**Visit note: building block excavator**

The customer is a toy company that sells building sets of clear capsules and coloured blocks. It needs a lead model for its next set: a four-wheeled excavator that a child of six or older builds, rolls along, winds along and poses by hand. There is no battery. The quantity is 20,000 sets a year.

**Fit with what children own**
- Blocks sit on a 20 mm grid.
- The dovetail groove is 9.4 mm at the mouth, 11 mm at the floor and 2 mm deep.
- The plug is eight-sided, 12 mm across flats and 7 mm long.
- Pieces should be useful in the set's other models.

**Play**
- The upper machine turns right round, and resists 0.03 N m so that it doesn't drift.
- The bucket carries 10 g. The arm stays where it is put, against 0.20 N m at its root and 0.02 N m at the bucket.
- Reach is at least 280 mm from the arm's root to the bucket's hinge.
- It stands on a level floor with that load, at any reach and facing any way.
- A child's fingers give 0.05 N m for winding. That must move it along, and it must still roll when pushed.

**Size**
- Posed for the shop shelf, it is no more than 350 mm long and 270 mm high.
- It weighs no more than 400 g.

**Building**
- The child needs no tools, and can take the model apart again. No single joint should need more than 30 N.
- The packing line has only simple hand presses, so whatever the child doesn't build must go together there without glue or screws.

**Surroundings**
- Indoor floors and carpets, with dust. No grease, because children handle every piece.
- Toy safety to EN 71.

---

### What the arm asks for

The stretched arm is the hard case. I estimate 28 g for the bucket and 31 g for three links. Bucket and load weigh 0.37 N at about 0.30 m, which gives 0.11 N m. The links add 0.04. The shoulder therefore sees about 0.15 N m, inside the 0.20 that the brief asks it to hold.

Mass is the second case. A solid 20 mm ABS cube weighs 8.4 g, and the model uses 27 of them. That is 227 g in square blocks alone, so every block is hollow, with walls of about 1.1 mm and a 1.2 mm web at half length.

### A square footprint on the grid

Each axle runs through a clear capsule that measures 24 mm from its centre to the foot of a port. Two blocks and a 2 mm spacer lie between the capsules, so the wheelbase is 24 + 20 + 2 + 20 + 24 = 90 mm. The track is 92 mm. The wheels stand on a near square, which suits a machine that slews all round.

Plain blocks could carry the axles, but the rear one must also hold a gear 29 mm across. A 20 mm block can't.

One block on the chassis forms the column, and its top is 30 mm above the axles. The slew joint adds 8.5 mm. The 72 mm tyres reach 36.5 mm above the axles once stretched onto their rims, so the deck clears them by about 2 mm. The joint's play lets the deck tilt about 0.8°, which takes 1 mm of that at a radius of 70 mm.

The deck is three lanes wide. A beam on each side ties that lane's blocks together, and the tail blocks help to balance the arm.

### Three links that step inward

Two links of 140 mm would just give the reach. But the links lie side by side, and each swivel moves the next one 23.5 mm inward. The boom's plane is 55.5 mm from the slew axis. With two links the bucket would hang 32 mm off centre. With three it hangs 8.5 mm off, which spares the narrow footprint. I use 109 + 109 + 63 = 281 mm. Long links of 127 mm would carry the load 36 mm further out, where the machine could tip.

A sleeve carries the shoulder out past the deck. Without it the boom's inner face would be 36 mm from the centre, and would strike the deck beams, which reach 40 mm, as it came down.

### Holding a pose without a lock

Clicking detents are an obvious choice. At the 22.5° steps of the port, though, each click would move the load 320 mm × 0.393 = 126 mm, which is too coarse to set a bucket on the floor. I use friction instead: a dry rubber O-ring squeezed between two moulded halves that click together for good.

- **Shoulder, elbow and wrist:** an 11 × 2 mm ring squeezed 25%. At an estimated 75 N of squeeze, 75 N × 0.7 × 5.6 mm = 0.3 N m. The joints ask 0.15, 0.09 and 0.035. All three use the same swivel, so none can go in the wrong place.
- **Slew:** an 11.5 × 1.5 mm ring squeezed 15%, for about 0.09 N m. The tyres skid at about 3.0 N × 65 mm × 0.85 = 0.17 N m, so the deck turns before the chassis does.
- **Bucket:** two pins with 6 × 1.5 mm rings hold about 0.1 N m together, against 0.02.

The studs are acetal, for the spring of their split posts. The eyes are ABS.

### Winding from the tail

A worm drive would be compact, but it locks when the model is pushed. A knob on the axle's end would give 0.05 / 0.036 = 1.4 N at the tyres, and would do nothing that a hand on the wheel can't do. I put the knob behind the rear capsule and turn the corner inside with bevel gears of 14 and 28 teeth, module 1. They give 0.1 N m at the axle, or 2.8 N at the tyres before losses. That is about twice what the rear tyres can grip under half of a 3 N model. One turn of the knob moves it about 115 mm.

The tooth force is 0.1 N m / 12.2 mm = 8 N, for a root stress of about 6 MPa. The wheel is acetal and the pinion nylon, so they run dry. Two three-dog couplers meet inside a sleeve, so the child can pull the knob unit off and push it back without lining up the dogs.

The wheels stand 22 mm outside their bearing walls on 4 mm axles. ABS would flex some ninety times as much as steel there, so the axles are steel wire, running in 4.2 mm holes. Each end has a 3 mm square for the hub and an M3 thread. A closed, fluted cap works as a hand nut and covers the thread.

### Joints that a child can part

Plain tapered plugs would loosen as soon as they moved. Here the flats slide in free and carry the torque, while ribs on two opposite corners stand 0.1 mm tight and spring the plug oval. With walls of 1.1 mm I estimate 15 N of grip, or 11 N where a capsule's seam splits the plug. Only the pivot bushes are thicker: their bore leaves 1.7 mm, which is (1.7 / 1.1)³ = 3.7 times as stiff and would grip with about 55 N. The packing line presses them into the short link, and they stay there. The socket is two octagons 22.5° apart, so a piece can be set at sixteen angles.

The blocks' dovetail tongues touch only by three narrow ribs. Blocks slide at about 24 N in line, and at 10 N where they are staggered by half a block.

### Pieces by the hundred thousand

20,000 sets need 540,000 square blocks, so all plastic pieces are injection moulded, mostly with 0.6° of draft. Blocks are drawn along their grooves and parted at the web. Links and beams are cored from behind. The gripping ribs of the dovetails have no draft.

Blocks and links are ABS. Capsules and sleeves are clear polycarbonate. Tyres are TPE. Axles and short shafts are cold headed from wire, then knurled, and the axles' threads are rolled. The hub caps are drilled and tapped after moulding. The six O-rings are the only bought parts. There are no cables.

### Packing line first, then the child

On the line, gears, knob and couplers are pressed on their shafts, the works are laid in a half capsule and the halves are pressed shut. Rings and tyres are stretched on, the pivot bushes are pressed into the short link, and the swivels are clicked together.

The child joins the chassis blocks and capsules, pushes on the side beams, and adds the knob unit, scoop and wheels. Then come the slew joint, the deck, the upper capsule and the arm. To service a wheel, the child unscrews its cap by hand. A worn swivel is replaced whole.

### Against the brief

- **Kit fit and reuse:** met. Grid (20 mm), groove (9.4, 11 and 2 mm) and plug (12 mm across flats, 7 mm long) are as given, and blocks, capsules, links and sleeves work in other models.
- **Posed size:** met, at about 288 mm long and 224 mm high, against 350 and 270.
- **Mass:** the budget is 310 g, and the sizes point nearer 350 g. Both are under 400 g; to be weighed.
- **Reach:** met, 281 mm against 280.
- **Full turn:** to be tested. About 1 mm is left over the tyres at the slew joint's full tilt, but any play in the blocks above and below it takes some of that. If they rub, the slew stud needs a thicker flange.
- **Holding torques:** to be tested. The bucket has margin on paper. The shoulder's 0.3 N m is nominal: its spread, and what the rubber loses under lasting squeeze, must still be worked out against the 0.20. The slew may vary from 0.03 to 0.16 N m over a lot, so the weakest would only just hold, and the tightest comes near the 0.17 at which the tyres skid. Its ring and seat need closer tolerances.
- **Standing loaded:** not shown yet. I estimate that it stands facing any way until the load is 325 mm out. Beyond that it can tip, first over the tail. Long links of 127 mm would carry the load 356 mm out, and would call for a ballast block that no other model could use. With 109 mm the load comes at most 356 - 36 = 320 mm out. That leaves only 5 mm in hand on estimated masses, so the balance must be worked out again from weighed pieces, and tried with the load over the tail. If it tips, the chassis needs ballast or a longer wheelbase.
- **Winding and rolling:** enough force on paper; friction to be tested.
- **Joints under 30 N:** met on paper for the plugs, not shown for the dovetails; both to be tested. With walls of 1.2 mm, plugs would range from 8 to 32 N even with each cavity tuned to 0.03 mm, and the tightest would miss. Walls of 1.1 mm soften their spring to about (1.1 / 1.2)³ = 0.77, which brings the range to about 6 to 25 N. The friction in this is a guess, so the tightest must be measured, and the loosest, which grip less still at a capsule's seam, must be tested for holding the model together in play. The dovetails' 24 N is nominal too: their range must be worked out, and their ribs lowered if it passes 30 N.
- **No tools or grease, and no glue or screws on the packing line:** met. The hub caps' threads are turned by the child's fingers.
- **Carpets and dust:** to be tested. The capsules' lowest ports are only about 5 mm above the floor, and may drag in a deep pile. Larger wheels would lift them, but the deck would have to rise too.
- **EN 71:** to be tested.

One more weakness: the shoulder's 0.3 N m is more than the model's weight can resist (3.0 N × 45 mm = 0.14 N m). The child must steady the deck with one hand while posing the arm with the other.

design.py (build123d, millimetres) builds the pieces and their assembly, and ends with product, the parts list, where each made piece names the folder of its shop programs. Its other words: bodies: what moves as one, the first standing still; joins: how the copies of a body hold; joints: a tree, each at 0 in the pose drawn; holds_by: the pair that keeps a setting, or hand, or load; couples: gears, screws, belts and cables; rolls: how it runs on the floor; order: each copy with the way it comes from, and how far; show: about six seconds of the product at work; along: threaded on before the wire is fixed; carries: the load of its use; yearly: how many are made in a year; spec: the ratings, loads, sizes and flows of such a product; drives: what moves each axis; tools: tool points with their payload. Part 1 of 2:

FILE: design.py
"""Excavator built from a capsule and block kit: rolled, wound and posed by hand."""

import itertools
from functools import cache
from math import acos, asin, atan, cos, degrees, hypot, pi, radians, sin, sqrt, tan

from build123d import *


DRAFT = 0.6
SLOPE = tan(radians(DRAFT))
PLAY = 0.2  # running fits

# The kit's port: an octagonal plug in a socket of two octagons. Its flats slide in free, and carry torque and bending.
# Ribs on two opposite corners spring plug and socket oval, and hold about 15 N at a friction of 0.3 (6 to 25 N with each cavity tuned to 0.03),
# or 11 N where a capsule's seam splits the plug.
# Bending doesn't pry it out: 0.3 N m cocks it with 50 N at mouth and tip, which adds 30 N of grip against 3 N from draft and tilt
PORT = 12
PORT_PLAY = 0.08  # across the flats
PORT_TIGHT = 0.1  # across the ribs
PORT_RIB = 2  # wide
INDEX = 22.5
PLUG_LENGTH = 7
PLUG_BORE = 9.8  # leaves walls of 1.1; at 1.2 the tightest plugs would pass 30 N
LEAD_IN = 0.6
MOUTH = 13.5  # the socket's countersink
SOCKET_RING = 15.2
WEB = 1.2  # across the middle of sockets and blocks
WEB_HOLE = 10.5

# Blocks and the kit's dovetail. A tongue touches its groove only by three ribs without draft, which run its whole length:
# the one on the crown springs the hollow tongue, and so draws up the two on the flanks. Blocks slide at 24 N in line, at 10 N half a block apart
BLOCK = 20
BLOCK_WALL = 1.12  # the least that fills at the drafted ends
TRIANGLE_WALL = 1.05
BLOCK_CORNER = 0.8
GROOVE_MOUTH = 9.4
GROOVE_FLOOR = 11
GROOVE_DEPTH = 2
TONGUE_HEIGHT = 1.8
CROWN_STRIP = (3.4, 0.15)  # wide, high
TONGUE_PLAY = 0.1  # across the flanks
TONGUE_TIGHT = 0.08  # across the ribs
KEY_TIGHT = 0.06  # the same on the solid feet of keys and adapters
CRUSH_RIB = 0.5  # wide
FLANK_RIB = 0.6  # above the tongue's foot
KEY_RIB = 1.3  # the same on a key, where it runs clear of the windows
LAND = 2.95  # a groove is parallel so far on each side of its middle
KEY_LENGTH = 19.8
KEY_WINDOW = (7, 1.6)
FOOT_HOLE = 6.5  # through an adapter
FOOT_FLOOR = 0.6  # under the bore of an adapter's plug, which is wider than the foot's neck
SPACER = 2  # collar of the pin between the chassis blocks
TRIANGLE_IN = BLOCK / 2 / sqrt(3)  # from the triangle's centre to a side

# Swivel: the stud's split post clicks into the eye for good, and its flange bears on the collar; a dry O-ring of 70 Shore A is the brake.
# The straight arm with its load asks 0.15 N m of the shoulder, 0.09 of the elbow, 0.035 of the wrist and 0.01 of the bucket.
# The arm's three swivels are alike; a ring that holds so much is stiffer than the model is heavy, so one hand steadies the deck
SWIVEL = 7.5  # between the two sockets
COLLAR_D = 17
STUD_FLANGE = 1.6
NICK = 1.2
DRUM_D = 14
RING_LEAD_IN = (0.5, 0.9)  # wide, deep
POST_D = 5.4
POST_SLIT = (1.6, 8)  # wide, long
BARB = (0.5, 2)  # over the eye's neck, and high
NECK = (7.6, 8)  # diameter, and its top above the swivel's middle
SWIVEL_PLAY = 0.15  # under the barbs; it lets a swivel tilt 0.8 degrees
SWIVEL_RING = (11, 2, 0.25)  # bore, cord, squeeze: 75 N x 0.7 x 5.6 mm = 0.3 N m
SLEW_RING = (11.5, 1.5, 0.15)  # it holds 0.09 N m, well under the 0.17 at which the tyres skid
SLEW_LIFT = 1  # the slew's grey stud has a thicker flange, and keeps the deck 1.9 above the stretched tyres
COLLAR_MOUTH = STUD_FLANGE - SWIVEL / 2
COLLAR_FLOOR = SWIVEL / 2 - 1.1

# Bucket pivot: each of two pins carries a dry O-ring in a groove, which slides along its bush; together they hold 0.1 N m
PIVOT_D = 8.6
PIVOT_LENGTH = 7.6
END_PLAY = 0.2
O_RING = (6, 1.5, 0.2)  # bore, cord, squeeze
RING_GROOVE = (2, 5.4)  # wide, and its middle from the pin's bead
PIVOT_STEP = 1.4  # where a pivot pin's two bores meet

# Links and beams
LONG_LINK = 109  # at 127 the loaded arm could tip the model over its tail
SHORT_LINK = 63
WHEELBASE = 90
WAIST_R = {LONG_LINK: 280, SHORT_LINK: 300, WHEELBASE: 800}
LINK_END = 10.6
LINK_MIDDLE = 12.2
LINK_THICK = 7.5
LINK_WALL = 1.2
LINK_RIB = 1
LINK_EDGE = 0.9
BOSS_D = 16
BOSS_LENGTH = 16
BOSS_BLEND = 0.8
EYE_D = 19.4
EYE_THROAT = 17.4
EYE_STEP = 2.8
PANEL = (7, 0.3)  # wide, deep
PANEL_FROM = 14  # the middle of a boss or eye
DECK_BEAM = 3 * BLOCK
DECK_BEAM_WIDTH = 18
DECK_BEAM_THICK = 10
DECK_BEAM_EDGE = 1
DECK_BEAM_WALL = 1.4

# Capsule, sleeve and cap
PAD = 24  # from the capsule's centre to the foot of a port
PAD_R = 7.5
FACET = (15.8, 7.9)  # the corners between the pads
CAPSULE_WALL = 1.4
PEG_AT = 20.2
PEG_D = 1.6  # across the flats of its hexagonal hole
PEG_TIGHT = 0.06
PEG_LENGTH = 2.4
SLEEVE_D = 16
SLEEVE_LENGTH = 16
FLANGE = (18.4, 1.3)
CAP_D = 15.6
CAP_BRIM = 17.4
CAP_HEIGHT = 10
CAP_CROWN = 2.2

# Wheel
TYRE_D = 72
TYRE_WIDTH = 11
TYRE_STRETCH = 0.015  # its bore is moulded so much under the rim, and it stands 0.5 higher when fitted
NOTCHES = 24
NOTCH = (4.8, 4.4, 0.6)  # along the tread, across it, deep
RIM_D = 68
RIM_LIP = 1.5
RIM_BEVEL = (0.7, 1.4)  # wide, deep
RIM_RIB = (2, 0.5)
SPOKES = 4
SPOKE_WIDTH = (9, 12.5)  # at the centre and at the ring
SPOKE_THICK = 1.8
WINDOW_R = 28.5
WINDOW_CORNER = 2.5
HUB_D = 18
HUB_DISC = 4.6
HUB_FLUTES = (24, 2.5)  # count, length
HUB_HOLLOW = (7, 3.2)  # radius and depth
HUB_SLEEVE = (7, 4)  # diameter and length
HUB_SEAT = (10, 1)  # a square and its corner radius
HUB_CAP_FLANGE = (18.6, 1.5)
HUB_CAP_STEP = (15.8, 2.1)
HUB_CAP_D = 14
HUB_CAP_HEIGHT = 11
HUB_CAP_FLUTES = 24
HUB_CAP_RING = (1.4, 2.8, 0.3)  # a groove in its crown: diameters and depth
HUB_CAP_HOLLOW = (6, 11, 8.6)  # diameters and depth

# Axle: a hub slides on each square end up to the shoulder, and the cap, a hand nut, clamps rim and hub there
AXLE_D = 4
AXLE_SQUARE = (3, 5)  # across flats, long
AXLE_FIT = 0.1  # in the hub
THREAD = (3, 0.5, 7)  # M3: diameter, pitch, length

# Drive from the knob to the rear axle; the gears' sizes count from their common apex.
# Wheel, pinion and cage each bear on the capsule's wall the way that the teeth push them: with all play the mesh opens 0.25 of its depth of 2
SHAFT_D = 3
SHAFT_TIGHT = 0.04  # on the knurls
SHAFT_BODY = 17.4  # from its end to its shoulder
SHAFT_PILOT = (2.4, 4.8)
SHAFT_CHAMFER = 0.3
SEAT_LENGTH = 7  # of a press fit on a shaft
THRUST_PLAY = 0.05
COUPLER_PLAY = 0.45  # behind a coupler: room for the scatter of the pressed shaft, and for the nylon to swell
MODULE = 1
PINION_TEETH = 14
WHEEL_TEETH = 28
PRESSURE_ANGLE = 20
BACKLASH = 0.16
GEAR_HUB = 6.4
WHEEL_HUB = 7.4
CAGE_HUB = (7.2, 6.2)
CAGE_WEB = (8, 5, 1.4)  # of a leg: wide at hub and wall, thick
CAGE_NOSE = (6, 9.4)
WHEEL_R = MODULE * WHEEL_TEETH / 2 + 0.4
WHEEL_FRONT = CAGE_HUB[1] / 2 + PLAY - 2 * THRUST_PLAY
WHEEL_BACK = MODULE * PINION_TEETH / 2 + 2.2
WHEEL_WEB = (8.8, 2)  # radius, thickness
WHEEL_TOE = (10.4, 4)  # radius and height of the teeth's inner ends
THRUST = PAD - CAPSULE_WALL - THRUST_PLAY
PINION_TOE = CAGE_NOSE[1] + 3 * PLAY
PINION_BACK = WHEEL_R + 0.3
SHROUD = (17.2, 1)  # the disc behind the pinion's teeth
COUPLER = (8, 5.1)
COUPLER_BORE = 4.1  # deep
DOGS = 3
DOG_HEIGHT = 4.6
DOG_POINT = 1.5
BUSH_LENGTH = 7
KNOB_D = 38
KNOB_ROOT = 32.5
KNOB_TEETH = 20
KNOB_WIDTH = 6
KNOB_DRUM = (24, 4.5)
KNOB_WALL = 1.6

# Layout
AXLE_Z = TYRE_D / 2
BEAM_Y = PAD + BOSS_LENGTH / 2
HUB_Y = PAD + BOSS_LENGTH + 2 * PLAY
WHEEL_Y = HUB_Y + HUB_DISC + SPOKE_THICK / 2
RIM_FACE = HUB_DISC + SPOKE_THICK  # from the hub's back
AXLE_NECK = HUB_Y + RIM_FACE - 2 * PLAY  # where the square ends and the thread begins
AXLE_SHOULDER = AXLE_NECK - AXLE_SQUARE[1]
AXLE_END = AXLE_NECK + THREAD[2]
CAP_TAPPED = AXLE_END - HUB_Y - RIM_FACE + 2 * THREAD[1]
CAP_DRILLED = CAP_TAPPED + 2 * THREAD[1]
COLUMN_X = WHEELBASE - PAD - BLOCK / 2
DECK_Z = AXLE_Z + 2 * BLOCK + SLEW_LIFT + SWIVEL
SHOULDER_Z = BLOCK / 2 + PAD  # above the deck's middle
LINK_STEP = BOSS_LENGTH + SWIVEL
BOOM_Y = PAD + SLEEVE_LENGTH + SWIVEL + BOSS_LENGTH / 2
COUPLER_X = PAD + COUPLER_PLAY
SHAFT_END = COUPLER_X + COUPLER_BORE
PINION_STOP = SHAFT_END - SHAFT_BODY
NOSE_FLOOR = PINION_STOP - SHAFT_PILOT[1] - 2 * PLAY
BUSH_X = PAD + SLEEVE_LENGTH
KNOB_X = BUSH_X + BUSH_LENGTH + PLAY
KNOB_STOP = BUSH_X + PAD - PINION_STOP - KNOB_X  # the step in its bore
CHEEK = (BOSS_LENGTH + BLOCK) / 2 + END_PLAY  # the bucket's upper blocks are slid in to the link's bosses
AXLE_KNURLS = [(WHEEL_FRONT + 0.5, WHEEL_FRONT + SEAT_LENGTH - 0.5)]
SHAFT_KNURLS = [(0.5, COUPLER_BORE - 0.2), (SHAFT_BODY - 5, SHAFT_BODY - 0.5)]

# Pose: each link's direction from the deck's rearward line, upward positive
SLEW = INDEX
BOOM = 119
STICK = 197
DIPPER = 244
BUCKET = 20
FRONT_SPOKES = 46
REAR_SPOKES = 29


def polar(r, angle):
    return r * cos(radians(angle)), r * sin(radians(angle))


def turned(points):
    """The half section, as radii and heights, of a round feature about Z."""
    with BuildSketch(Plane.XZ) as section:
        Polygon(*points, align=None)
    return section.sketch


def dovetail(depth, tight=0.0, root=0.0):
    """Corners of the kit's dovetail, which widens along +x from a face at x = 0."""
    neck = (GROOVE_MOUTH + tight) / 2
    tip = neck + (GROOVE_FLOOR - GROOVE_MOUTH) / 2 * depth / GROOVE_DEPTH
    back = [(-root, neck), (-root, -neck)] if root else []
    return [(0, -neck), (depth, -tip), (depth, tip), (0, neck), *back]


@cache
def socket(depth):
    """The room of the kit's socket: its mouth at z = 0, its floor below."""
    with BuildPart() as room:
        for turn in (0, INDEX):
            with BuildSketch():
                RegularPolygon(PORT / 2, 8, major_radius=False, rotation=turn)
            extrude(amount=depth, taper=DRAFT)
        revolve(turned([(0, 0), (MOUTH / 2, 0), (MOUTH / 2 - 0.8, 0.8), (0, 0.8)]))
    return room.part.mirror(Plane.XY)


def octagon(across, length):
    """A drafted octagon with a lead-in, standing on z = 0."""
    with BuildPart() as body:
        with BuildSketch():
            RegularPolygon(across / 2, 8, major_radius=False)
        extrude(amount=length, taper=DRAFT)
        chamfer(body.faces().sort_by(Axis.Z)[-1].edges(), LEAD_IN / 2)
    return body.part


@cache
def plug(length, turn=0):
    """The kit's plug, solid, standing on z = 0; its ribs look along x until it is turned."""
    with BuildPart() as body:
        add(octagon(PORT + PORT_TIGHT, length))
        Box(2 * PORT, PORT_RIB, 3 * length, mode=Mode.INTERSECT)
        add(octagon(PORT - PORT_PLAY, length))
    return body.part.rotate(Axis.Z, turn)


def cored(d, z0, z1):
    """The section of a drafted hole, d across at z0 and opening toward z1."""
    return turned([(0, z0), (d / 2, z0), (d / 2 + SLOPE * abs(z1 - z0), z1), (0, z1)])


@cache
def groove():
    """The room of a groove over half a block's length: a parallel land, then draft, which leads the tongue in."""
    with BuildPart() as room:
        for z in (0, LAND, BLOCK / 2):
            wider = SLOPE * max(z - LAND, 0)
            with BuildSketch(Plane.XY.offset(z)):
                Polygon(*dovetail(GROOVE_DEPTH + wider, 2 * wider, root=0.5), align=None)
        loft(ruled=True)
    return room.part


def flank_ribs(tight, height=FLANK_RIB):
    """The section of a dovetail's two side ribs, as one bar across it."""
    with BuildSketch() as ribs:
        Polygon(*dovetail(TONGUE_HEIGHT, tight), align=None)
        with Locations((height, 0)):
            Rectangle(CRUSH_RIB, BLOCK, mode=Mode.INTERSECT)
    return ribs.sketch


@cache
def tongue():
    """A drafted tongue over half a block's length, with a strip along its crown, and its three ribs."""
    with BuildPart() as bar:
        with BuildSketch():
            Polygon(*dovetail(TONGUE_HEIGHT, -TONGUE_PLAY, root=0.5), align=None)
            Rectangle(TONGUE_HEIGHT + CROWN_STRIP[1], CROWN_STRIP[0], align=(Align.MIN, Align.CENTER))
        extrude(amount=BLOCK / 2, taper=DRAFT)
        with BuildSketch():
            add(flank_ribs(TONGUE_TIGHT))
            Rectangle(GROOVE_DEPTH, CRUSH_RIB, align=(Align.MIN, Align.CENTER))
        extrude(amount=BLOCK / 2)
    return bar.part


def half_block(outline, grooves, tongues=(), ring=0.0, wall=BLOCK_WALL):
    """A block from its middle to one end: drafted sides, dovetails, and pockets down to the web."""
    with BuildSketch() as pockets:
        add(outline)
        for place in tongues:
            with Locations(place):
                Polygon(*dovetail(TONGUE_HEIGHT, -TONGUE_PLAY, root=0.5), align=None)
        with Locations(*grooves):
            Polygon(*dovetail(GROOVE_DEPTH, root=0.5), align=None, mode=Mode.SUBTRACT)
        offset(amount=-wall)
        if ring:
            Circle(ring / 2, mode=Mode.SUBTRACT)
    with BuildPart() as room:
        extrude(pockets.sketch, amount=(BLOCK - WEB) / 2, taper=DRAFT)
    with BuildPart() as half:
        extrude(outline, amount=BLOCK / 2, taper=DRAFT)
        for place in tongues:
            with Locations(place):
                add(tongue())
        with Locations(*grooves):
            add(groove(), mode=Mode.SUBTRACT)
        add(room.part.mirror(Plane.XY.offset(BLOCK / 4)), mode=Mode.SUBTRACT)
    return half.part


def side(x, y, angle):
    """The middle of a block's side, with its x at the angle toward which the dovetail widens."""
    return Pos(x, y) * Rot(0, 0, angle)


@cache
def make_square():
    with BuildSketch() as outline:
        RectangleRounded(BLOCK, BLOCK, BLOCK_CORNER)
    grooves = [side(*polar(BLOCK / 2, a), a + 180) for a in range(0, 360, 90)]
    with BuildPart() as square:
        add(half_block(outline.sketch, grooves, ring=SOCKET_RING))
        with Locations((0, 0, BLOCK / 2)):
            add(socket((BLOCK - WEB) / 2), mode=Mode.SUBTRACT)
        Cylinder(WEB_HOLE / 2, BLOCK, mode=Mode.SUBTRACT)
        mirror(about=Plane.XY)
    return square.part


@cache
def make_triangle():
    """Its groove looks along +x; the other two sides carry tongues."""
    with BuildSketch() as outline:
        RegularPolygon(TRIANGLE_IN, 3, major_radius=False, rotation=180)
        fillet(outline.vertices(), BLOCK_CORNER)
    tongues = [side(*polar(TRIANGLE_IN, a), a) for a in (120, 240)]
    with BuildPart() as triangle:
        add(half_block(outline.sketch, [side(TRIANGLE_IN, 0, 180)], tongues, wall=TRIANGLE_WALL))
        mirror(about=Plane.XY)
    return triangle.part


@cache
def make_fan():
    """A quarter round about the origin: groove in the side along x, tongue on the side along y."""
    with BuildSketch() as outline:
        Circle(BLOCK)
        Rectangle(BLOCK, BLOCK, align=(Align.MIN, Align.MIN), mode=Mode.INTERSECT)
        fillet(outline.vertices(), BLOCK_CORNER)
    with BuildPart() as fan:
        add(half_block(outline.sketch, [side(BLOCK / 2, 0, 90)], [side(0, BLOCK / 2, 180)]))
        mirror(about=Plane.XY)
    return fan.part


def bead():
    """The stop at a plug's foot, which lies in the socket's countersink; one of its two flats takes the gate."""
    r = MOUTH / 2 - 0.05
    with BuildPart() as stop:
        revolve(turned([(0, 0), (r, 0), (r - 1, 1), (0, 1)]))
        Box(PORT, 2 * MOUTH, MOUTH, mode=Mode.INTERSECT)
    return stop.part


def ring_seat(bore, ring):
    """The diameter on which an O-ring sits, to be squeezed in that bore."""
    _, cord, squeeze = ring
    return bore - 2 * cord * (1 - squeeze)


def ring_step(ring):
    """The height of the stud's shoulder under its O-ring; the collar's floor shuts the gland."""
    return COLLAR_FLOOR - PLAY - 1.35 * ring[1]


@cache
def make_swivel_eye():
    """The swivel's outer half: a collar round the O-ring, and inside the plug a neck on which the stud's barbs catch."""
    r, bore, neck, face = COLLAR_D / 2, (DRUM_D + PLAY) / 2, (POST_D + PLAY) / 2, SWIVEL / 2
    with BuildPart() as eye:
        revolve(turned([(0, COLLAR_MOUTH), (r - 0.08, COLLAR_MOUTH), (r, face), (0, face)]))
        with Locations((0, 0, face)):
            add(plug(PLUG_LENGTH))
        revolve(cored(PLUG_BORE, face, face + PLUG_LENGTH), mode=Mode.SUBTRACT)
        revolve(cored(NECK[0], NECK[1], face))
        revolve(cored(2 * bore, COLLAR_FLOOR, COLLAR_MOUTH), mode=Mode.SUBTRACT)
        revolve(turned([(0, COLLAR_MOUTH), (bore + RING_LEAD_IN[0], COLLAR_MOUTH), (bore, COLLAR_MOUTH + RING_LEAD_IN[1]), (0, COLLAR_MOUTH + RING_LEAD_IN[1])]), mode=Mode.SUBTRACT)
        revolve(cored(2 * neck, NECK[1], COLLAR_FLOOR), mode=Mode.SUBTRACT)
        revolve(turned([(0, COLLAR_FLOOR), (neck + LEAD_IN / 2, COLLAR_FLOOR), (neck, COLLAR_FLOOR + LEAD_IN), (0, COLLAR_FLOOR + LEAD_IN)]), mode=Mode.SUBTRACT)
    return eye.part


def post_slit():
    """The room between the post's fingers; it runs through the drum's top, which flexes with them."""
    with BuildPart() as slit:
        with BuildSketch(Plane.XY.offset(COLLAR_FLOOR - PLAY - WEB)):
            SlotOverall(POST_SLIT[1], POST_SLIT[0], rotation=90)
        extrude(amount=2 * PLUG_LENGTH, taper=-DRAFT)
    return slit.part


def stud(ring, lift=0):
    """A swivel's inner half: plug, nicked flange, a drum with the O-ring's seat, and the split post."""
    foot_z, step, top, hook = -SWIVEL / 2 - lift, ring_step(ring), COLLAR_FLOOR - PLAY, NECK[1] + SWIVEL_PLAY
    drum, seat, post = DRUM_D / 2, ring_seat(DRUM_D + PLAY, ring) / 2, POST_D / 2
    with BuildPart() as body:
        with BuildSketch(Plane.XY.offset(foot_z)):
            Circle(COLLAR_D / 2)
            with PolarLocations(COLLAR_D / 2, 4, 45):
                Rectangle(NICK, NICK, rotation=45, mode=Mode.SUBTRACT)
        extrude(amount=STUD_FLANGE + lift)
        with Locations(Pos(0, 0, foot_z) * Rot(180, 0, 0)):
            add(plug(PLUG_LENGTH))
        revolve(turned([(0, COLLAR_MOUTH), (drum, COLLAR_MOUTH), (drum, step), (seat, step + 0.05), (seat, top - 0.2), (seat - 0.2, top - 0.05), (post, top), (post, hook), (0, hook)]))
        with BuildSketch(Plane.XY.offset(hook)):
            SlotOverall(POST_D + PLAY + 2 * BARB[0], POST_D)
        extrude(amount=LEAD_IN)
        extrude(body.faces().sort_by(Axis.Z)[-1], amount=BARB[1] - LEAD_IN, taper=30)
        revolve(cored(PLUG_BORE, foot_z, foot_z - PLUG_LENGTH), mode=Mode.SUBTRACT)
        revolve(cored(min(2 * (seat - WEB), PLUG_BORE - 0.4), top - WEB, foot_z), mode=Mode.SUBTRACT)
        add(post_slit(), mode=Mode.SUBTRACT)
    return body.part


@cache
def make_swivel_stud():
    return stud(SWIVEL_RING)


@cache
def make_slew_stud():
    return stud(SLEW_RING, SLEW_LIFT)


def o_ring(ring):
    bore, cord, _ = ring
    with BuildPart() as body:
        Torus((bore + cord) / 2, cord / 2)
    return body.part


@cache
def make_swivel_ring():
    return o_ring(SWIVEL_RING)


@cache
def make_slew_ring():
    return o_ring(SLEW_RING)


def pin_end(collar):
    """One end of a pin, from its middle: the bead or collar on which it stops, and a plug."""
    with BuildPart() as end:
        if collar:
            Cylinder(BOSS_D / 2, collar / 2, align=(Align.CENTER, Align.CENTER, Align.MIN))
        else:
            add(bead())
        with Locations((0, 0, collar / 2)):
            add(plug(PLUG_LENGTH, INDEX))
        revolve(cored(PLUG_BORE, 0, collar / 2 + PLUG_LENGTH), mode=Mode.SUBTRACT)
    return end.part


@cache
def make_pin():
    """Joins two sockets face to face; its bead lies in their countersinks."""
    with BuildPart() as pin:
        add(pin_end(0))
        mirror(about=Plane.XY)
    return pin.part


@cache
def make_spacer_pin():
    with BuildPart() as pin:
        add(pin_end(SPACER))
        mirror(about=Plane.XY)
    return pin.part


@cache
def make_pivot_pin():
    """A plug above z = 0, which stops on its bead; below it a journal with a groove for the O-ring."""
    r, seat, end = (PIVOT_D - PLAY) / 2, ring_seat(PIVOT_D, O_RING) / 2, -PIVOT_LENGTH
    upper, lower = (-RING_GROOVE[1] + s * RING_GROOVE[0] / 2 for s in (1, -1))
    with BuildPart() as pin:
        add([bead(), plug(PLUG_LENGTH, INDEX)])
        revolve(turned([(0, 0), (r + SLOPE * PIVOT_LENGTH, 0), (r, end + LEAD_IN), (r - LEAD_IN / 2, end), (0, end)]))
        revolve(turned([(seat, upper), (PIVOT_D, upper), (PIVOT_D, lower), (seat, lower)]), mode=Mode.SUBTRACT)
        revolve(cored(2 * (seat - WEB), PIVOT_STEP, end), mode=Mode.SUBTRACT)
        revolve(cored(PLUG_BORE, PIVOT_STEP, PLUG_LENGTH), mode=Mode.SUBTRACT)
    return pin.part


@cache
def make_pivot_bush():
    """A plug with a round bore, which lines a socket of the short link and stops on its bead."""
    r = PIVOT_D / 2
    with BuildPart() as bush:
        add([bead(), plug(PLUG_LENGTH, INDEX)])
        revolve(cored(PIVOT_D, PLUG_LENGTH, 0), mode=Mode.SUBTRACT)
        revolve(turned([(0, 0), (r + RING_LEAD_IN[0], 0), (r, RING_LEAD_IN[1]), (0, RING_LEAD_IN[1])]), mode=Mode.SUBTRACT)
    return bush.part


@cache
def make_o_ring():
    return o_ring(O_RING)


def foot(rib=FLANK_RIB):
    """A dovetail KEY_LENGTH long along x, hanging under z = 0, with draft toward both flanks and a rib along each."""
    *_, (_, tip), (_, neck) = dovetail(TONGUE_HEIGHT, -TONGUE_PLAY)
    with BuildPart() as bar:
        with BuildSketch(Plane.YZ):
            Polygon((-neck, 0), (-tip, -TONGUE_HEIGHT), (0, -TONGUE_HEIGHT - SLOPE * tip), (tip, -TONGUE_HEIGHT), (neck, 0), align=None)
        extrude(amount=KEY_LENGTH / 2, both=True)
        with BuildSketch(Plane.XZ):
            Rectangle(KEY_LENGTH, BLOCK)
        extrude(amount=BLOCK / 2, taper=DRAFT, both=True, mode=Mode.INTERSECT)
        with BuildSketch(Plane.YZ):
            add(flank_ribs(KEY_TIGHT, rib), rotation=-90)
        extrude(amount=KEY_LENGTH / 2 - LEAD_IN, both=True)
        with BuildSketch(Plane.XY.offset(-TONGUE_HEIGHT)):  # lead-in at the four corners
            with GridLocations(KEY_LENGTH, 2 * tip, 2, 2):
                Rectangle(2 * LEAD_IN, 2 * LEAD_IN, rotation=45)
        extrude(amount=GROOVE_DEPTH, both=True, mode=Mode.SUBTRACT)
    return bar.part


@cache
def make_key():
    """A double dovetail, for two grooves that face each other."""
    with BuildPart() as key:
        add(foot(KEY_RIB))
        mirror(about=Plane.XY)
        with BuildSketch(Plane.XZ), GridLocations(KEY_WINDOW[0] + WEB, 0, 2, 1):
            RectangleRounded(*KEY_WINDOW, 0.4)
        extrude(amount=BLOCK / 2, taper=-DRAFT, both=True, mode=Mode.SUBTRACT)
    return key.part


@cache
def make_adapter():
    """A dovetail with a plug, for a groove that faces a socket."""
    with BuildPart() as adapter:
        add(foot())
        add(plug(PLUG_LENGTH))
        revolve(cored(PLUG_BORE, FOOT_FLOOR, PLUG_LENGTH), mode=Mode.SUBTRACT)
        revolve(cored(FOOT_HOLE, -GROOVE_DEPTH, FOOT_FLOOR), mode=Mode.SUBTRACT)
    return adapter.part


def waisted(rounds, sweep):
    """An outline round circles (x, radius) on the x axis, drawn in between them by arcs of radius sweep."""
    top = []
    for (x0, r0), (x1, r1) in zip(rounds, rounds[1:]):
        a, b = sweep + r0, sweep + r1
        along = (a * a - b * b + (x1 - x0) ** 2) / (2 * (x1 - x0))
        centre = Vector(x0 + along, sqrt(a * a - along * along))
        top += [Vector(x, 0) + (centre - Vector(x, 0)).normalized() * r for x, r in ((x0, r0), (x1, r1))]
    under = lambda p: Vector(p.X, -p.Y)
    with BuildSketch() as outline:
        with BuildLine():
            for k, (p, q) in enumerate(zip(top, top[1:])):
                radius = rounds[(k + 1) // 2][1] if k % 2 else -sweep
                RadiusArc(q, p, -radius)
                RadiusArc(under(p), under(q), -radius)
            ThreePointArc(top[0], (rounds[0][0] - rounds[0][1], 0), under(top[0]))
            ThreePointArc(under(top[-1]), (rounds[-1][0] + rounds[-1][1], 0), top[-1])
        make_face()
    return outline.sketch


@cache
def boss_blend():
    """The blend round the foot of a boss on a link's face."""
    r = BOSS_D / 2 - 0.15
    with BuildPart() as blend:
        with BuildSketch(Plane.XZ):
            with BuildLine():
                Polyline((r, BOSS_BLEND), (0, BOSS_BLEND), (0, 0), (r + BOSS_BLEND, 0))
                RadiusArc((r + BOSS_BLEND, 0), (r, BOSS_BLEND), 1.2 * BOSS_BLEND)
            make_face()
        revolve()
    return blend.part


def link(length, ribs, panels=(), eye=False):
    """A link along x with a socket boss at each end; its face looks along +z, and it is cored from behind."""
    back, ends = Plane.XY.offset(-LINK_THICK / 2), [(0, 0), (length, 0)]
    middle = [(length / 2, LINK_MIDDLE)] if eye else []
    outline = waisted([(0, LINK_END), *middle, (length, LINK_END)], WAIST_R[length])
    with BuildSketch(back) as hollow:
        add(outline)
        offset(amount=-LINK_WALL)
        with Locations([(x, 0) for x in ribs]):
            Rectangle(LINK_RIB, 3 * LINK_MIDDLE, mode=Mode.SUBTRACT)
        with Locations(ends):
            Circle(BOSS_D / 2, mode=Mode.SUBTRACT)
        if eye:
            with Locations((length / 2, 0)):
                Circle(LINK_MIDDLE - LINK_WALL + 0.3, mode=Mode.SUBTRACT)
    with BuildPart() as bar:
        with BuildSketch(back):
            add(outline)
        extrude(amount=LINK_THICK, taper=DRAFT)
        fillet(bar.faces().sort_by(Axis.Z)[-1].edges(), LINK_EDGE)
        extrude(hollow.sketch, amount=LINK_THICK - LINK_WALL, taper=DRAFT, mode=Mode.SUBTRACT)
        for x0, x1 in panels:
            with BuildSketch(Plane.XY.offset(LINK_THICK / 2)), Locations(((x0 + x1) / 2, 0)):
                RectangleRounded(x1 - x0, PANEL[0], 2)
            extrude(amount=-PANEL[1], mode=Mode.SUBTRACT)
        stand = (BOSS_LENGTH - LINK_THICK) / 2
        with Locations([(x, y, LINK_THICK / 2) for x, y in ends]):
            add(boss_blend())
        for (x, y), flip in itertools.product(ends, (0, 180)):
            with Locations(Pos(x, y) * Rot(flip, 0, 0)):
                with Locations((0, 0, LINK_THICK / 2)):
                    Cone(BOSS_D / 2 - 0.1, BOSS_D / 2 - 0.2, stand, align=(Align.CENTER, Align.CENTER, Align.MIN))
                with Locations((0, 0, BOSS_LENGTH / 2)):
                    add(socket((BOSS_LENGTH - WEB) / 2), mode=Mode.SUBTRACT)
        with Locations(ends):
            Cylinder(WEB_HOLE / 2, BOSS_LENGTH, mode=Mode.SUBTRACT)
        if eye:
            z, step, r, throat = LINK_THICK / 2, LINK_THICK / 2 - EYE_STEP, EYE_D / 2, EYE_THROAT / 2
            half = [(throat + 0.05, step), (r - 0.1, step), (r, z), (0, z)]
            section = turned([*[(a, -b) for a, b in half[::-1]], (throat, 0), *half])
            revolve(section.moved(Pos(length / 2, 0)), Axis((length / 2, 0, 0), (0, 0, 1)), mode=Mode.SUBTRACT)
    return bar.part


@cache
def make_long_link():
    panels = [(x + PANEL_FROM, x + LONG_LINK / 2 - PANEL_FROM) for x in (0, LONG_LINK / 2)]
    return link(LONG_LINK, [LONG_LINK * k / 6 for k in (1, 2, 4, 5)], panels, eye=True)


@cache
def make_short_link():
    return link(SHORT_LINK, [SHORT_LINK * k / 3 for k in (1, 2)], [(PANEL_FROM, SHORT_LINK - PANEL_FROM)])


@cache
def make_chassis_beam():
    return link(WHEELBASE, [WHEELBASE * k / 4 for k in (1, 2, 3)])


@cache
def make_deck_beam():
    """Its back, at z = 0, lies on the blocks; a socket runs through each end."""
    ends = [(0, 0), (DECK_BEAM, 0)]
    with BuildSketch() as hollow:
        with Locations((DECK_BEAM / 2, 0)):
            Rectangle(DECK_BEAM, DECK_BEAM_WIDTH - 2 * DECK_BEAM_WALL)
        with Locations(ends):
            Circle(BOSS_D / 2 + 0.3, mode=Mode.SUBTRACT)
        with Locations([(DECK_BEAM * k / 3, 0) for k in (1, 2)]):
            Rectangle(LINK_RIB, DECK_BEAM_WIDTH, mode=Mode.SUBTRACT)
    with BuildPart() as beam:
        with BuildSketch(), Locations((DECK_BEAM / 2, 0)):
            SlotCenterToCenter(DECK_BEAM, DECK_BEAM_WIDTH)
        extrude(amount=DECK_BEAM_THICK, taper=DRAFT)
        fillet(beam.faces().sort_by(Axis.Z)[-1].edges(), DECK_BEAM_EDGE)
        extrude(hollow.sketch, amount=DECK_BEAM_THICK - DECK_BEAM_WALL, taper=DRAFT, mode=Mode.SUBTRACT)
        for x, y in ends:
            with Locations(Pos(x, y, DECK_BEAM_THICK), Pos(x, y) * Rot(180, 0, 0)):
                add(socket(DECK_BEAM_THICK / 2), mode=Mode.SUBTRACT)
    return beam.part


def capsule_hull(size):
    """The capsule's faceted outside, size times as large: six octagonal pads, and triangles between them."""
    corners = {tuple(s * v for s, v in zip(signs, order)) for order in itertools.permutations((FACET[0], *FACET)) for signs in itertools.product((-1, 1), repeat=3)}
    for k in range(8):
        a, b = polar(PAD_R, 45 * k)
        out = PAD - SLOPE * abs(b)
        corners |= {(a, b, PAD), (a, b, -PAD), (out, a, b), (-out, a, b), (a, out, b), (a, -out, b)}
    seam = FACET[0] + 0.2  # draft on the edges that cross the seam
    corners |= {(x * seam, y * seam, 0) for x, y in itertools.product((-1, 1), repeat=2)}
    with BuildPart() as hull:
        ConvexPolyhedron(sorted({tuple(round(v * size, 6) + 0 for v in p) for p in corners}))
    return hull.part


@cache
def make_capsule_half():
    """One whole port on the pole and four half ports on the seam, z = 0. Two halves, one turned over, are pressed together by their pegs;
    the sockets grip each half port by its ribs along the seam, and keep them shut. The pole's hole carries an axle, the seam's holes a shaft."""
    end = PAD + PLUG_LENGTH
    outward = [Rot(0, 0, a) * Rot(0, 90, 0) for a in range(0, 360, 90)]
    with BuildPart() as inside:
        add(capsule_hull(1 - CAPSULE_WALL / PAD))
        with PolarLocations(PEG_AT, 4, 45):  # bosses for the pegs
            Cone(1.7, 2, PAD, align=(Align.CENTER, Align.CENTER, Align.MIN), mode=Mode.SUBTRACT)
    with BuildPart() as half:
        add(capsule_hull(1))
        for facing in [Location(), *outward]:
            with Locations(facing * Pos(0, 0, PAD - 0.5)):
                add(plug(PLUG_LENGTH + 0.5, 90))
        with BuildSketch():
            Rectangle(2 * end - 0.02, 2 * end - 0.02)
        extrude(amount=2 * end, taper=DRAFT, mode=Mode.INTERSECT)
        add(inside.part, mode=Mode.SUBTRACT)
        revolve(cored(PLUG_BORE, PAD, end), mode=Mode.SUBTRACT)
        Cylinder((AXLE_D + PLAY) / 2, 2 * end, mode=Mode.SUBTRACT)
        for a in range(0, 360, 90):
            with BuildPart(mode=Mode.PRIVATE) as bore:
                with Locations(Pos(end, 0) * Rot(0, 90, 0)):
                    Cylinder(PLUG_BORE / 2, 2 * end)
                with BuildSketch(Plane.XZ):
                    Polygon((PAD - SLOPE * BLOCK, -BLOCK), (2 * end, -BLOCK), (2 * end, BLOCK), (PAD + SLOPE * BLOCK, BLOCK), align=None)
                extrude(amount=BLOCK, both=True, mode=Mode.INTERSECT)
                with Locations(Pos(PAD, 0) * Rot(0, 90, 0)):
                    Cylinder((SHAFT_D + PLAY) / 2, 3 * CAPSULE_WALL)
            add(bore.part, rotation=(0, 0, a), mode=Mode.SUBTRACT)
        peg = (PEG_D + PEG_TIGHT) / 2
        with BuildPart(mode=Mode.PRIVATE) as dowel:
            revolve(turned([(0, 0), (peg, 0), (peg, LEAD_IN - PEG_LENGTH), (peg - LEAD_IN / 2, -PEG_LENGTH), (0, -PEG_LENGTH)]))
        with PolarLocations(PEG_AT, 2, 45):
            add(dowel.part)
        with BuildSketch(), PolarLocations(PEG_AT, 2, 135):
            RegularPolygon(PEG_D / 2, 6, major_radius=False)
        extrude(amount=PEG_LENGTH + 0.5, mode=Mode.SUBTRACT)
    return half.part


@cache
def make_sleeve():
    """A socket at each end, between two flanges."""
    r, rim, end = SLEEVE_D / 2, FLANGE[0] / 2, SLEEVE_LENGTH / 2
    with BuildPart() as sleeve:
        revolve(turned([(WEB_HOLE / 2, 0), (r, 0), (r, end - FLANGE[1] - 0.1), (rim, end - FLANGE[1]), (rim, end - 0.1), (r, end), (WEB_HOLE / 2, end)]))
        fillet([e for e in sleeve.edges().filter_by(GeomType.CIRCLE) if abs(e.radius - rim) < 0.01], 0.4)
        with Locations((0, 0, end)):
            add(socket(end - WEB / 2), mode=Mode.SUBTRACT)
        mirror(about=Plane.XY)
    return sleeve.part


@cache
def make_port_cap():
    """Its mouth is at z = 0."""
    r, brim, under = CAP_D / 2, CAP_BRIM / 2, CAP_HEIGHT - CAP_CROWN
    with BuildPart() as cap:
        with BuildSketch(Plane.XZ):
            with BuildLine():
                Polyline((0, CAP_HEIGHT), (0, 0), (r - 0.2, 0), (r, under), (brim, under), (brim - 0.1, under + 0.5))
                TangentArc((brim - 0.1, under + 0.5), (brim - 0.9, under + 1.2), tangent=(-0.2, 1))
                TangentArc((0, CAP_HEIGHT), (brim - 0.9, under + 1.2), tangent=(1, 0))
            make_face()
        revolve()
        with Locations(Rot(180, 0, 0)):
            add(socket(under - 0.2), mode=Mode.SUBTRACT)
    return cap.part


@cache
def make_rim():
    """Four flat spokes in the middle of a ring; the rib keeps the tyre on."""
    r, side_z, web = RIM_D / 2, TYRE_WIDTH / 2, SPOKE_THICK / 2
    root, tip = (width / 2 for width in SPOKE_WIDTH)
    with BuildSketch() as windows:
        Circle(WINDOW_R)
        with PolarLocations(0, SPOKES):
            Polygon((0, -root), (r, -tip), (r, tip), (0, root), align=None, mode=Mode.SUBTRACT)
        fillet(windows.vertices(), WINDOW_CORNER)
    with BuildPart() as rim:
        inner = r - RIM_LIP
        revolve(turned([(0, 0), (r + RIM_RIB[1], 0), (r + RIM_RIB[1] - 0.05, RIM_RIB[0] / 2 - 0.4), (r, RIM_RIB[0] / 2), (r - 0.05, side_z - 0.2), (r - 0.25, side_z),
                        (inner + RIM_BEVEL[0], side_z), (inner, side_z - RIM_BEVEL[1]), (inner - 0.2, web + 0.6), (inner - 0.9, web), (0, web)]))
        extrude(windows.sketch, amount=side_z, mode=Mode.SUBTRACT)
        with BuildSketch():
            RectangleRounded(HUB_SEAT[0] + PLAY, HUB_SEAT[0] + PLAY, HUB_SEAT[1], rotation=45)
        extrude(amount=web, mode=Mode.SUBTRACT)
        mirror(about=Plane.XY)
    return rim.part


@cache
def make_tyre():
    """It is stretched over the rim's rib; the notches of its two shoulders alternate."""
    r, seat, side_z = TYRE_D / 2, RIM_D / 2 * (1 - TYRE_STRETCH), TYRE_WIDTH / 2
    with BuildSketch(Plane.XZ) as section:
        with BuildLine():
            inside = [(seat + RIM_RIB[1] - 0.05, RIM_RIB[0] / 2 - 0.4), (seat, RIM_RIB[0] / 2), (seat + 0.05, side_z - 0.7), (RIM_D / 2, side_z), (r - 1.1, side_z), (r - 0.5, side_z - 0.6)]
            Polyline(*[(a, -b) for a, b in inside[::-1]], (seat + RIM_RIB[1], 0), *inside)
            ThreePointArc(inside[-1], (r, 0), (r - 0.5, 0.6 - side_z))
        make_face()
    with BuildPart() as notch:
        with BuildSketch(Plane.YZ.offset(r - 0.4 - NOTCH[2])), Locations((0, side_z)):
            RectangleRounded(NOTCH[0], 2 * NOTCH[1], 1.2)
        extrude(amount=3)
    with BuildPart() as tyre:
        revolve(section.sketch)
        with Locations([Rot(0, 0, 180 / NOTCHES * k) * Rot(180 * k, 0, 0) for k in range(2 * NOTCHES)]):
            add(notch.part, mode=Mode.SUBTRACT)
    return tyre.part


def flutes(r, count, z0, z1):
    """Shallow finger grooves round a radius."""
    with BuildPart() as cuts:
        with BuildSketch(Plane.XY.offset(z0)), PolarLocations(r + 0.45, count):
            Circle(0.8)
        extrude(amount=z1 - z0)
    return cuts.part


def axle_square(z0, z1, fit=0.0):
    """The axle's square, with the corners that the wire leaves it."""
    with BuildPart() as square:
        with BuildSketch(Plane.XY.offset(z0)):
            Rectangle(AXLE_SQUARE[0] + fit, AXLE_SQUARE[0] + fit)
            Circle((AXLE_D + fit) / 2, mode=Mode.INTERSECT)
        extrude(amount=z1 - z0)
    return square.part


@cache
def make_hub():
    """A fluted disc from z = 0 and the rim's square seat; its sleeve slides on the axle, and its square hole stops on the shoulder."""
    seat_top, stop, bore = RIM_FACE - PLAY, AXLE_SHOULDER - HUB_Y, (AXLE_D + AXLE_FIT) / 2
    sleeve, back = HUB_SLEEVE[0] / 2, -HUB_SLEEVE[1]
    with BuildPart() as hub:
        revolve(turned([(0, back), (sleeve - 0.1, back), (sleeve, 0), (HUB_D / 2, 0), (HUB_D / 2 - 0.1, HUB_DISC), (0, HUB_DISC)]))
        add(flutes(HUB_D / 2, HUB_FLUTES[0], HUB_DISC - HUB_FLUTES[1], HUB_DISC), mode=Mode.SUBTRACT)
        with BuildSketch(Plane.XY.offset(HUB_DISC)):
            RectangleRounded(HUB_SEAT[0], HUB_SEAT[0], HUB_SEAT[1], rotation=45)
        extrude(amount=seat_top - HUB_DISC)
        chamfer(hub.faces().sort_by(Axis.Z)[-1].edges(), LEAD_IN / 2)
        outer, deep = HUB_HOLLOW
        revolve(turned([(sleeve, 0), (outer, 0), (outer - 0.1, deep), (sleeve + 0.1, deep)]), mode=Mode.SUBTRACT)
        revolve(turned([(0, back), (bore + 0.4, back), (bore + 0.05, back + LEAD_IN), (bore, stop), (0, stop)]), mode=Mode.SUBTRACT)
        add(axle_square(stop, seat_top, AXLE_FIT), mode=Mode.SUBTRACT)
    return hub.part


def shaft_seat(z0, z1, d=SHAFT_D):
    """The section of a hole that is tight on a knurl at z1, and opens toward z0."""
    r, sense = (d - SHAFT_TIGHT) / 2, 1 if z1 > z0 else -1
    grip = min(SEAT_LENGTH, abs(z1 - z0) - 0.4)
    return turned([(0, z0), (r + 0.3, z0), (r, z1 - grip * sense), (r, z1), (0, z1)])


@cache
def hub_cap_blank():
    """The fluted cap as moulded, with a cored hole in its boss; it bears on the rim at z = 0."""
    r, flange, shoulder = HUB_CAP_D / 2, HUB_CAP_FLANGE[0] / 2, HUB_CAP_HEIGHT - 2.4
    step, foot_z = HUB_CAP_STEP[0] / 2, HUB_CAP_STEP[1]
    with BuildPart() as cap:
        with BuildSketch(Plane.XZ):
            with BuildLine():
                Polyline((0, HUB_CAP_HEIGHT), (0, 0), (flange, 0), (flange - 0.05, HUB_CAP_FLANGE[1] - 0.4), (flange - 0.5, HUB_CAP_FLANGE[1]),
                         (step, HUB_CAP_FLANGE[1]), (step - 0.2, foot_z), (r + 0.25, foot_z), (r - 0.2, shoulder))
                TangentArc((r - 0.2, shoulder), (r - 1.4, HUB_CAP_HEIGHT - 1), tangent=(-0.1, 1))
                TangentArc((0, HUB_CAP_HEIGHT), (r - 1.4, HUB_CAP_HEIGHT - 1), tangent=(1, 0))
            make_face()
        revolve()
        with BuildPart(mode=Mode.PRIVATE) as flute:
            with Locations(Pos(r + 0.55, 0, foot_z) * Rot(0, -4, 0)):
                Cylinder(0.6, HUB_CAP_HEIGHT, align=(Align.CENTER, Align.CENTER, Align.MIN))
            split(bisect_by=Plane.XY.offset(foot_z + 0.3))
        with PolarLocations(0, HUB_CAP_FLUTES):
            add(flute.part, mode=Mode.SUBTRACT)
        boss, wall, deep = HUB_CAP_HOLLOW[0] / 2, HUB_CAP_HOLLOW[1] / 2, HUB_CAP_HOLLOW[2]
        revolve(turned([(boss, 0), (wall + 0.4, 0), (wall, deep - 0.8), (wall - 0.8, deep), (boss + 0.1, deep)]), mode=Mode.SUBTRACT)
        inner, outer, floor = HUB_CAP_RING[0] / 2, HUB_CAP_RING[1] / 2, HUB_CAP_HEIGHT - HUB_CAP_RING[2]
        revolve(turned([(inner + 0.15, floor), (outer - 0.15, floor), (outer, HUB_CAP_HEIGHT), (inner, HUB_CAP_HEIGHT)]), mode=Mode.SUBTRACT)
        revolve(cored(THREAD[0] - THREAD[1] - PLAY, CAP_DRILLED, 0), mode=Mode.SUBTRACT)
        revolve(turned([(0, 0), (THREAD[0] / 2 + 0.4, 0), (0, THREAD[0] / 2 + 0.4)]), mode=Mode.SUBTRACT)
    return cap.part


@cache
def make_hub_cap():
    """The hand nut: its boss is drilled and tapped M3."""
    r, core = THREAD[0] / 2, (THREAD[0] - THREAD[1]) / 2
    with BuildPart() as cap:
        add(hub_cap_blank())
        revolve(turned([(0, 0), (r, 0), (r, CAP_TAPPED), (core, CAP_TAPPED), (core, CAP_DRILLED), (0, CAP_DRILLED + 0.6 * core)]), mode=Mode.SUBTRACT)
    return cap.part


@cache
def make_axle():
    """A shoulder, a square and an M3 thread at each end; knurled at AXLE_KNURLS for the bevel wheel."""
    r, thread = AXLE_D / 2, THREAD[0] / 2
    with BuildPart() as axle:
        revolve(turned([(0, 0), (r, 0), (r, AXLE_SHOULDER), (thread, AXLE_SHOULDER), (thread, AXLE_END - SHAFT_CHAMFER), (thread - SHAFT_CHAMFER, AXLE_END), (0, AXLE_END)]))
        add(axle_square(AXLE_SHOULDER, AXLE_NECK))
        mirror(about=Plane.XY)
    return axle.part


def shaft_profile():
    """The short shaft, as radii and heights."""
    r, pilot, end = SHAFT_D / 2, SHAFT_PILOT[0] / 2, SHAFT_BODY + SHAFT_PILOT[1]
    return [(0, 0), (r - SHAFT_CHAMFER, 0), (r, SHAFT_CHAMFER), (r, SHAFT_BODY), (pilot, SHAFT_BODY), (pilot, end - SHAFT_CHAMFER), (pilot - SHAFT_CHAMFER, end), (0, end)]


@cache
def make_shaft():
    """Knurled at SHAFT_KNURLS: it bottoms in a coupler at z = 0, and pinion or knob stops on its shoulder."""
    with BuildPart() as shaft:
        revolve(turned(shaft_profile()))
    return shaft.part


def bevel_teeth(teeth, mate, z0, z1, turn):
    """Straight bevel teeth with spherical involute flanks, between two planes; the apex is the origin."""
    pitch = atan(teeth / mate)
    cone_length = MODULE * hypot(teeth, mate) / 2
    base = asin(sin(pitch) * cos(radians(PRESSURE_ANGLE)))
    tip, root = pitch + atan(MODULE / cone_length), pitch - atan(1.2 * MODULE / cone_length)
    roll = lambda g: acos(cos(g) / cos(base)) / sin(base) - acos(tan(base) / tan(g)) if g > base else 0
    half = lambda g: (pi / 2 - BACKLASH / 2 / MODULE) / teeth + roll(pitch) - roll(g)
    start = max(root, base)
    flank = [(g, half(g)) for g in (start, (start + tip) / 2, tip)]
    heel = [(root, half(start) + 0.01)] if root < base else []
    with BuildPart() as cone:
        for z in (z0, z1):
            with BuildSketch(Plane.XY.offset(z)):
                with BuildLine():
                    for k in range(teeth):
                        at = lambda g, a, n=k: polar(z * tan(g), turn + 360 / teeth * n + degrees(a))
                        g, a = (heel + flank)[0]
                        ThreePointArc(*[at(g, -a) for g, a in flank])
                        Line(at(tip, -half(tip)), at(tip, half(tip)))
                        ThreePointArc(*[at(g, a) for g, a in flank[::-1]])
                        down = [at(*flank[0])] if heel else []
                        up = [at(start, -half(start), k + 1)] if heel else []
                        Polyline(*down, at(g, a), at(g, -a, k + 1), *up)
                make_face()
        loft(ruled=True)
    return cone.part


@cache
def make_bevel_wheel():
    """The apex is the origin; a gap between two teeth looks along +x. Its hub lies between the cage and the capsule's wall, and so places the axle too."""
    r, hub, floor = WHEEL_R, WHEEL_HUB / 2, WHEEL_BACK - WHEEL_WEB[1]
    with BuildPart() as wheel:
        add(bevel_teeth(WHEEL_TEETH, PINION_TEETH, WHEEL_FRONT, WHEEL_BACK, 180 / WHEEL_TEETH))
        revolve(turned([(0, floor), (WHEEL_WEB[0], floor), WHEEL_TOE, (r - 0.1, WHEEL_TOE[1]), (r, WHEEL_BACK), (0, WHEEL_BACK)]), mode=Mode.INTERSECT)
        revolve(turned([(0, WHEEL_FRONT), (hub - 0.1, WHEEL_FRONT), (hub, WHEEL_BACK), (hub - 0.15, THRUST), (0, THRUST)]))
        revolve(shaft_seat(THRUST, WHEEL_FRONT, AXLE_D), mode=Mode.SUBTRACT)
        revolve(turned([(0, WHEEL_FRONT), (AXLE_D / 2 + 0.3, WHEEL_FRONT), (AXLE_D / 2 - 0.1, WHEEL_FRONT + LEAD_IN), (0, WHEEL_FRONT + LEAD_IN)]), mode=Mode.SUBTRACT)
    return wheel.part


@cache
def make_pinion():
    """The apex is the origin; a tooth looks along +x, and the hub bears on the capsule's wall."""
    toe, end = PINION_TOE, THRUST
    with BuildPart() as pinion:
        add(bevel_teeth(PINION_TEETH, WHEEL_TEETH, toe, PINION_BACK, 0))
        r, back, hub = SHROUD[0] / 2, PINION_BACK + SHROUD[1], GEAR_HUB / 2
        revolve(turned([(0, PINION_BACK), (r, PINION_BACK), (r, back), (hub, back), (hub - 0.1, end), (0, end)]))
        revolve(turned([(hub, back), (hub + 0.05, back - 2.8), (hub + 1, back - 2.8), (hub + 2, back)]), mode=Mode.SUBTRACT)
        revolve(shaft_seat(end, PINION_STOP), mode=Mode.SUBTRACT)
        revolve(cored(SHAFT_PILOT[0] + PLAY, toe, PINION_STOP), mode=Mode.SUBTRACT)
    return pinion.part


@cache
def make_cage():
    """Its tube rides on the axle and bears on the capsule's wall; three webbed legs are trapped in the seam's notches; the nose, along +x, carries the pinion's shaft."""
    r, high, root, tip = CAGE_HUB[0] / 2, CAGE_HUB[1] / 2, CAGE_WEB[0] / 2, CAGE_WEB[1] / 2
    with BuildPart() as cage:
        revolve(turned([(0, -THRUST), (r - 0.25, -THRUST), (r, 0), (r - 0.1, high), (0, high)]))
        with Locations([Rot(0, 0, a) * Rot(0, 90, 0) for a in (90, 180, 270)]):
            Cylinder(SHAFT_D / 2, PAD, align=(Align.CENTER, Align.CENTER, Align.MIN))
        with BuildSketch(), PolarLocations(0, 3, 90, 270):
            Polygon((0, -root), (THRUST - PLAY, -tip), (THRUST - PLAY, tip), (0, root), align=None)
        extrude(amount=CAGE_WEB[2] / 2, both=True)
        with Locations(Rot(0, 90, 0)):
            Cylinder(CAGE_NOSE[0] / 2 - 0.1, CAGE_NOSE[1], align=(Align.CENTER, Align.CENTER, Align.MIN))
        with Locations(Pos(NOSE_FLOOR, 0) * Rot(0, 90, 0)):
            Cylinder((SHAFT_PILOT[0] + PLAY) / 2, PAD, align=(Align.CENTER, Align.CENTER, Align.MIN), mode=Mode.SUBTRACT)
        revolve(cored(AXLE_D + PLAY, 0, high), mode=Mode.SUBTRACT)
        revolve(cored(AXLE_D + PLAY, 0, -THRUST), mode=Mode.SUBTRACT)
    return cage.part

@cache
def make_coupler():
    """Three pointed dogs turn their twin into line as it is pushed on, and then lie between its dogs with play."""
    r, length, tip = COUPLER[0] / 2, COUPLER[1], COUPLER[1] + DOG_HEIGHT
    inner, half = SHAFT_D / 2 + 0.3, 90 / DOGS
    with BuildPart() as dog:
        for z, angle, less in ((length, half, PLAY / 2), (tip - DOG_POINT, half, PLAY / 2 + 0.04), (tip, 0, -0.1)):
            with BuildSketch(Plane.XY.offset(z)):
                flank = [(x, x * tan(radians(angle)) - less / cos(radians(angle))) for x in (inner / 2, r)]
                Polygon(*[(x, -y) for x, y in flank], *flank[::-1], align=None)
        loft(ruled=True)
        revolve(turned([(inner, length), (r - 0.05, length), (r - 0.15, tip), (inner + 0.1, tip)]), mode=Mode.INTERSECT)
    with BuildPart() as coupler:
        revolve(turned([(0, 0), (r - 0.1, 0), (r, length), (0, length)]))
        with PolarLocations(0, DOGS, half):
            add(dog.part)
        revolve(shaft_seat(0, COUPLER_BORE), mode=Mode.SUBTRACT)
    return coupler.part


@cache
def make_bush():
    """The knob's bearing: a plug below z = 0, and above it a flanged drum round the journal."""
    r, journal = SLEEVE_D / 2, (SHAFT_D + PLAY) / 2
    with BuildPart() as bush:
        revolve(turned([(0, 0), (FLANGE[0] / 2, 0), (FLANGE[0] / 2 - 0.05, FLANGE[1]), (r, FLANGE[1]), (r - 0.1, BUSH_LENGTH), (r - 1.5, BUSH_LENGTH),
                        (r - 1.6, CAPSULE_WALL), (journal + 1.6, CAPSULE_WALL), (journal + 1.5, BUSH_LENGTH), (0, BUSH_LENGTH)]))
        with Locations(Rot(180, 0, 0)):
            add(plug(PLUG_LENGTH))
        revolve(cored(PLUG_BORE, 0, -PLUG_LENGTH), mode=Mode.SUBTRACT)
        revolve(cored(2 * journal, 0, BUSH_LENGTH), mode=Mode.SUBTRACT)
    return bush.part


@cache
def make_knob():
    """A toothed hand wheel on a drum, which starts at z = 0; it is cored from the toothed side."""
    drum, step, hub = KNOB_DRUM[0] / 2, KNOB_DRUM[1], GEAR_HUB / 2
    top = step + KNOB_WIDTH
    tooth = [(KNOB_ROOT / 2, -0.33), (KNOB_D / 2, -0.14), (KNOB_D / 2, 0.14), (KNOB_ROOT / 2, 0.33)]
    with BuildPart() as knob:
        for z, less in ((step, 0), (top, 0.3)):
            with BuildSketch(Plane.XY.offset(z)) as star:
                Polygon(*[polar(r - less, 360 / KNOB_TEETH * (k + share)) for k in range(KNOB_TEETH) for r, share in tooth], align=None)
                fillet(star.vertices(), 0.5)
        loft(ruled=True)
        revolve(turned([(0, 0), (drum - 0.7, 0), (drum - 0.1, 0.6), (drum, step), (0, step)]))
        rim, inner = KNOB_ROOT / 2 - KNOB_WALL, drum - KNOB_WALL
        revolve(turned([(hub + 0.1, KNOB_WALL), (inner - 0.1, KNOB_WALL), (inner, step + KNOB_WALL), (rim - 0.1, step + KNOB_WALL), (rim, top), (hub, top)]), mode=Mode.SUBTRACT)
        revolve(shaft_seat(0, KNOB_STOP), mode=Mode.SUBTRACT)
        revolve(cored(SHAFT_PILOT[0] + PLAY, KNOB_STOP, top), mode=Mode.SUBTRACT)
    return knob.part


# Ways that a piece's z can look; ACROSS also lays its x and y in the side view
ACROSS = Rot(90, 0, 0)
AWAY = Rot(-90, 0, 0)
LENGTHWAYS = Rot(0, 90, 0)
FORWARD = Rot(0, -90, 0)
OVER = Rot(180, 0, 0)
GATE_DOWN = Rot(0, 0, -90)  # a block's gate mark faces no neighbour
NEAR, FAR = -1, 1
SIDES = (NEAR, FAR)
OUTWARD = {NEAR: ACROSS, FAR: AWAY}

front = Pos(0, 0, AXLE_Z)
rear = Pos(WHEELBASE, 0, AXLE_Z)
scoop = front * Pos(-PAD - BLOCK / 2, 0, 0)
column = Pos(COLUMN_X, 0, AXLE_Z + BLOCK)
slew = column * Pos(0, 0, SLEW_LIFT + (BLOCK + SWIVEL) / 2)
deck = Pos(COLUMN_X, 0, DECK_Z) * Rot(0, 0, SLEW)
cab = deck * Pos(0, 0, SHOULDER_Z)
boom = cab * Pos(0, BOOM_Y, 0) * ACROSS * Rot(0, 0, BOOM)
stick = boom * Pos(LONG_LINK, 0, LINK_STEP) * Rot(0, 0, STICK - BOOM)
dipper = stick * Pos(LONG_LINK, 0, LINK_STEP) * Rot(0, 0, DIPPER - STICK)
bucket = dipper * Pos(SHORT_LINK, 0) * Rot(0, 0, BUCKET - DIPPER)
studs = [boom * Pos(0, 0, LINK_STEP / 2), *[place * Pos(LONG_LINK, 0, LINK_STEP / 2) for place in (boom, stick)]]
eyes = [slew * Rot(0, 0, SLEW), cab * Pos(0, BOOM_Y - LINK_STEP / 2, 0) * ACROSS, *[place * Pos(0, 0, -LINK_STEP / 2) for place in (stick, dipper)]]
wheels = [axle * OUTWARD[s] * Rot(0, 0, -s * spokes) for axle, spokes in ((front, FRONT_SPOKES), (rear, REAR_SPOKES)) for s in SIDES]


def on_deck(row, lane, storey=0):
    """The deck's grid: row 0 stands over the column, lane 0 is the middle."""
    return deck * Pos(row * BLOCK, lane * BLOCK, storey * BLOCK)


def on_seat(ring):
    """An O-ring's place on its stud."""
    return Pos(0, 0, ring_step(ring) + 0.6 * ring[1])


def triangle_on(angle, groove):
    """A triangle against the side of a square that looks toward angle; its own groove looks toward groove."""
    return Pos(*polar(BLOCK / 2 + TRIANGLE_IN, angle)) * Rot(0, 0, groove)


def fan_at(x, y, groove, over=False):
    """A fan whose grooved side runs from (x, y) at that angle; its tongue's side is a quarter turn on, or back if it is turned over."""
    return Pos(x, y) * Rot(0, 0, groove) * (OVER if over else Location())


def in_groove(angle):
    """A key or adapter in the groove of a square that looks toward that angle."""
    return Rot(0, 0, angle) * Pos(BLOCK / 2, 0) * LENGTHWAYS


def in_scoop(lane):
    return scoop * Pos(0, lane * BLOCK, 0) * ACROSS


def in_bucket(lane):
    """The bucket's second row."""
    return bucket * Pos(0, -BLOCK, -lane * BLOCK)


if __name__ == "__main__":
    square, triangle, fan, key, adapter, pin = make_square(), make_triangle(), make_fan(), make_key(), make_adapter(), make_pin()
    half, sleeve, port_cap, coupler = make_capsule_half(), make_sleeve(), make_port_cap(), make_coupler()
    assembly = Compound(children=[
        # chassis
        *[axle * OUTWARD[s] * half for axle in (front, rear) for s in SIDES],  # Capsule half
        *[cab * turn * half for turn in (Location(), OVER)],  # Capsule half
        front * Pos(PAD + BLOCK / 2, 0, 0) * LENGTHWAYS * square,  # Green square-1
        Pos(COLUMN_X, 0, AXLE_Z) * LENGTHWAYS * square,  # Green square-2
        column * square,  # Green square-3
        Pos(WHEELBASE / 2, 0, AXLE_Z) * LENGTHWAYS * make_spacer_pin(),  # Spacer pin-1
        column * Pos(0, 0, -BLOCK / 2) * adapter,  # Adapter-1
        front * Pos(0, 0, PAD) * port_cap,  # Port cap-1
        front * Pos(0, -BEAM_Y, 0) * ACROSS * make_chassis_beam(),  # Chassis beam-1
        front * Pos(0, BEAM_Y, 0) * ACROSS * make_chassis_beam(),  # Chassis beam-2
        # axles and wheels
        *[wheels[k] * make_axle() for k in (1, 3)],  # Axle
        *[wheel * Pos(0, 0, HUB_Y) * make_hub() for wheel in wheels],  # Hub
        *[wheel * Pos(0, 0, WHEEL_Y) * make_rim() for wheel in wheels],  # Rim
        *[wheel * Pos(0, 0, WHEEL_Y) * make_tyre() for wheel in wheels],  # Tyre
        *[wheel * Pos(0, 0, WHEEL_Y + SPOKE_THICK / 2) * make_hub_cap() for wheel in wheels],  # Hub cap
        # drive from the knob
        rear * AWAY * make_bevel_wheel(),  # Bevel wheel-1
        rear * AWAY * make_cage(),  # Cage-1
        rear * LENGTHWAYS * Rot(0, 0, 90) * make_pinion(),  # Pinion-1
        rear * Pos(SHAFT_END, 0, 0) * FORWARD * make_shaft(),  # Shaft-1
        rear * Pos(COUPLER_X, 0, 0) * LENGTHWAYS * coupler,  # Coupler-1
        rear * Pos(PAD + SLEEVE_LENGTH / 2, 0, 0) * LENGTHWAYS * sleeve,  # Sleeve-1
        rear * Pos(BUSH_X, 0, 0) * LENGTHWAYS * make_bush(),  # Bush-1
        rear * Pos(BUSH_X + PAD - COUPLER_X, 0, 0) * LENGTHWAYS * OVER * coupler,  # Coupler-2
        rear * Pos(BUSH_X + PAD - SHAFT_END, 0, 0) * LENGTHWAYS * make_shaft(),  # Shaft-2
        rear * Pos(KNOB_X, 0, 0) * LENGTHWAYS * make_knob(),  # Knob-1
        # front scoop
        scoop * LENGTHWAYS * square,  # Orange square-1
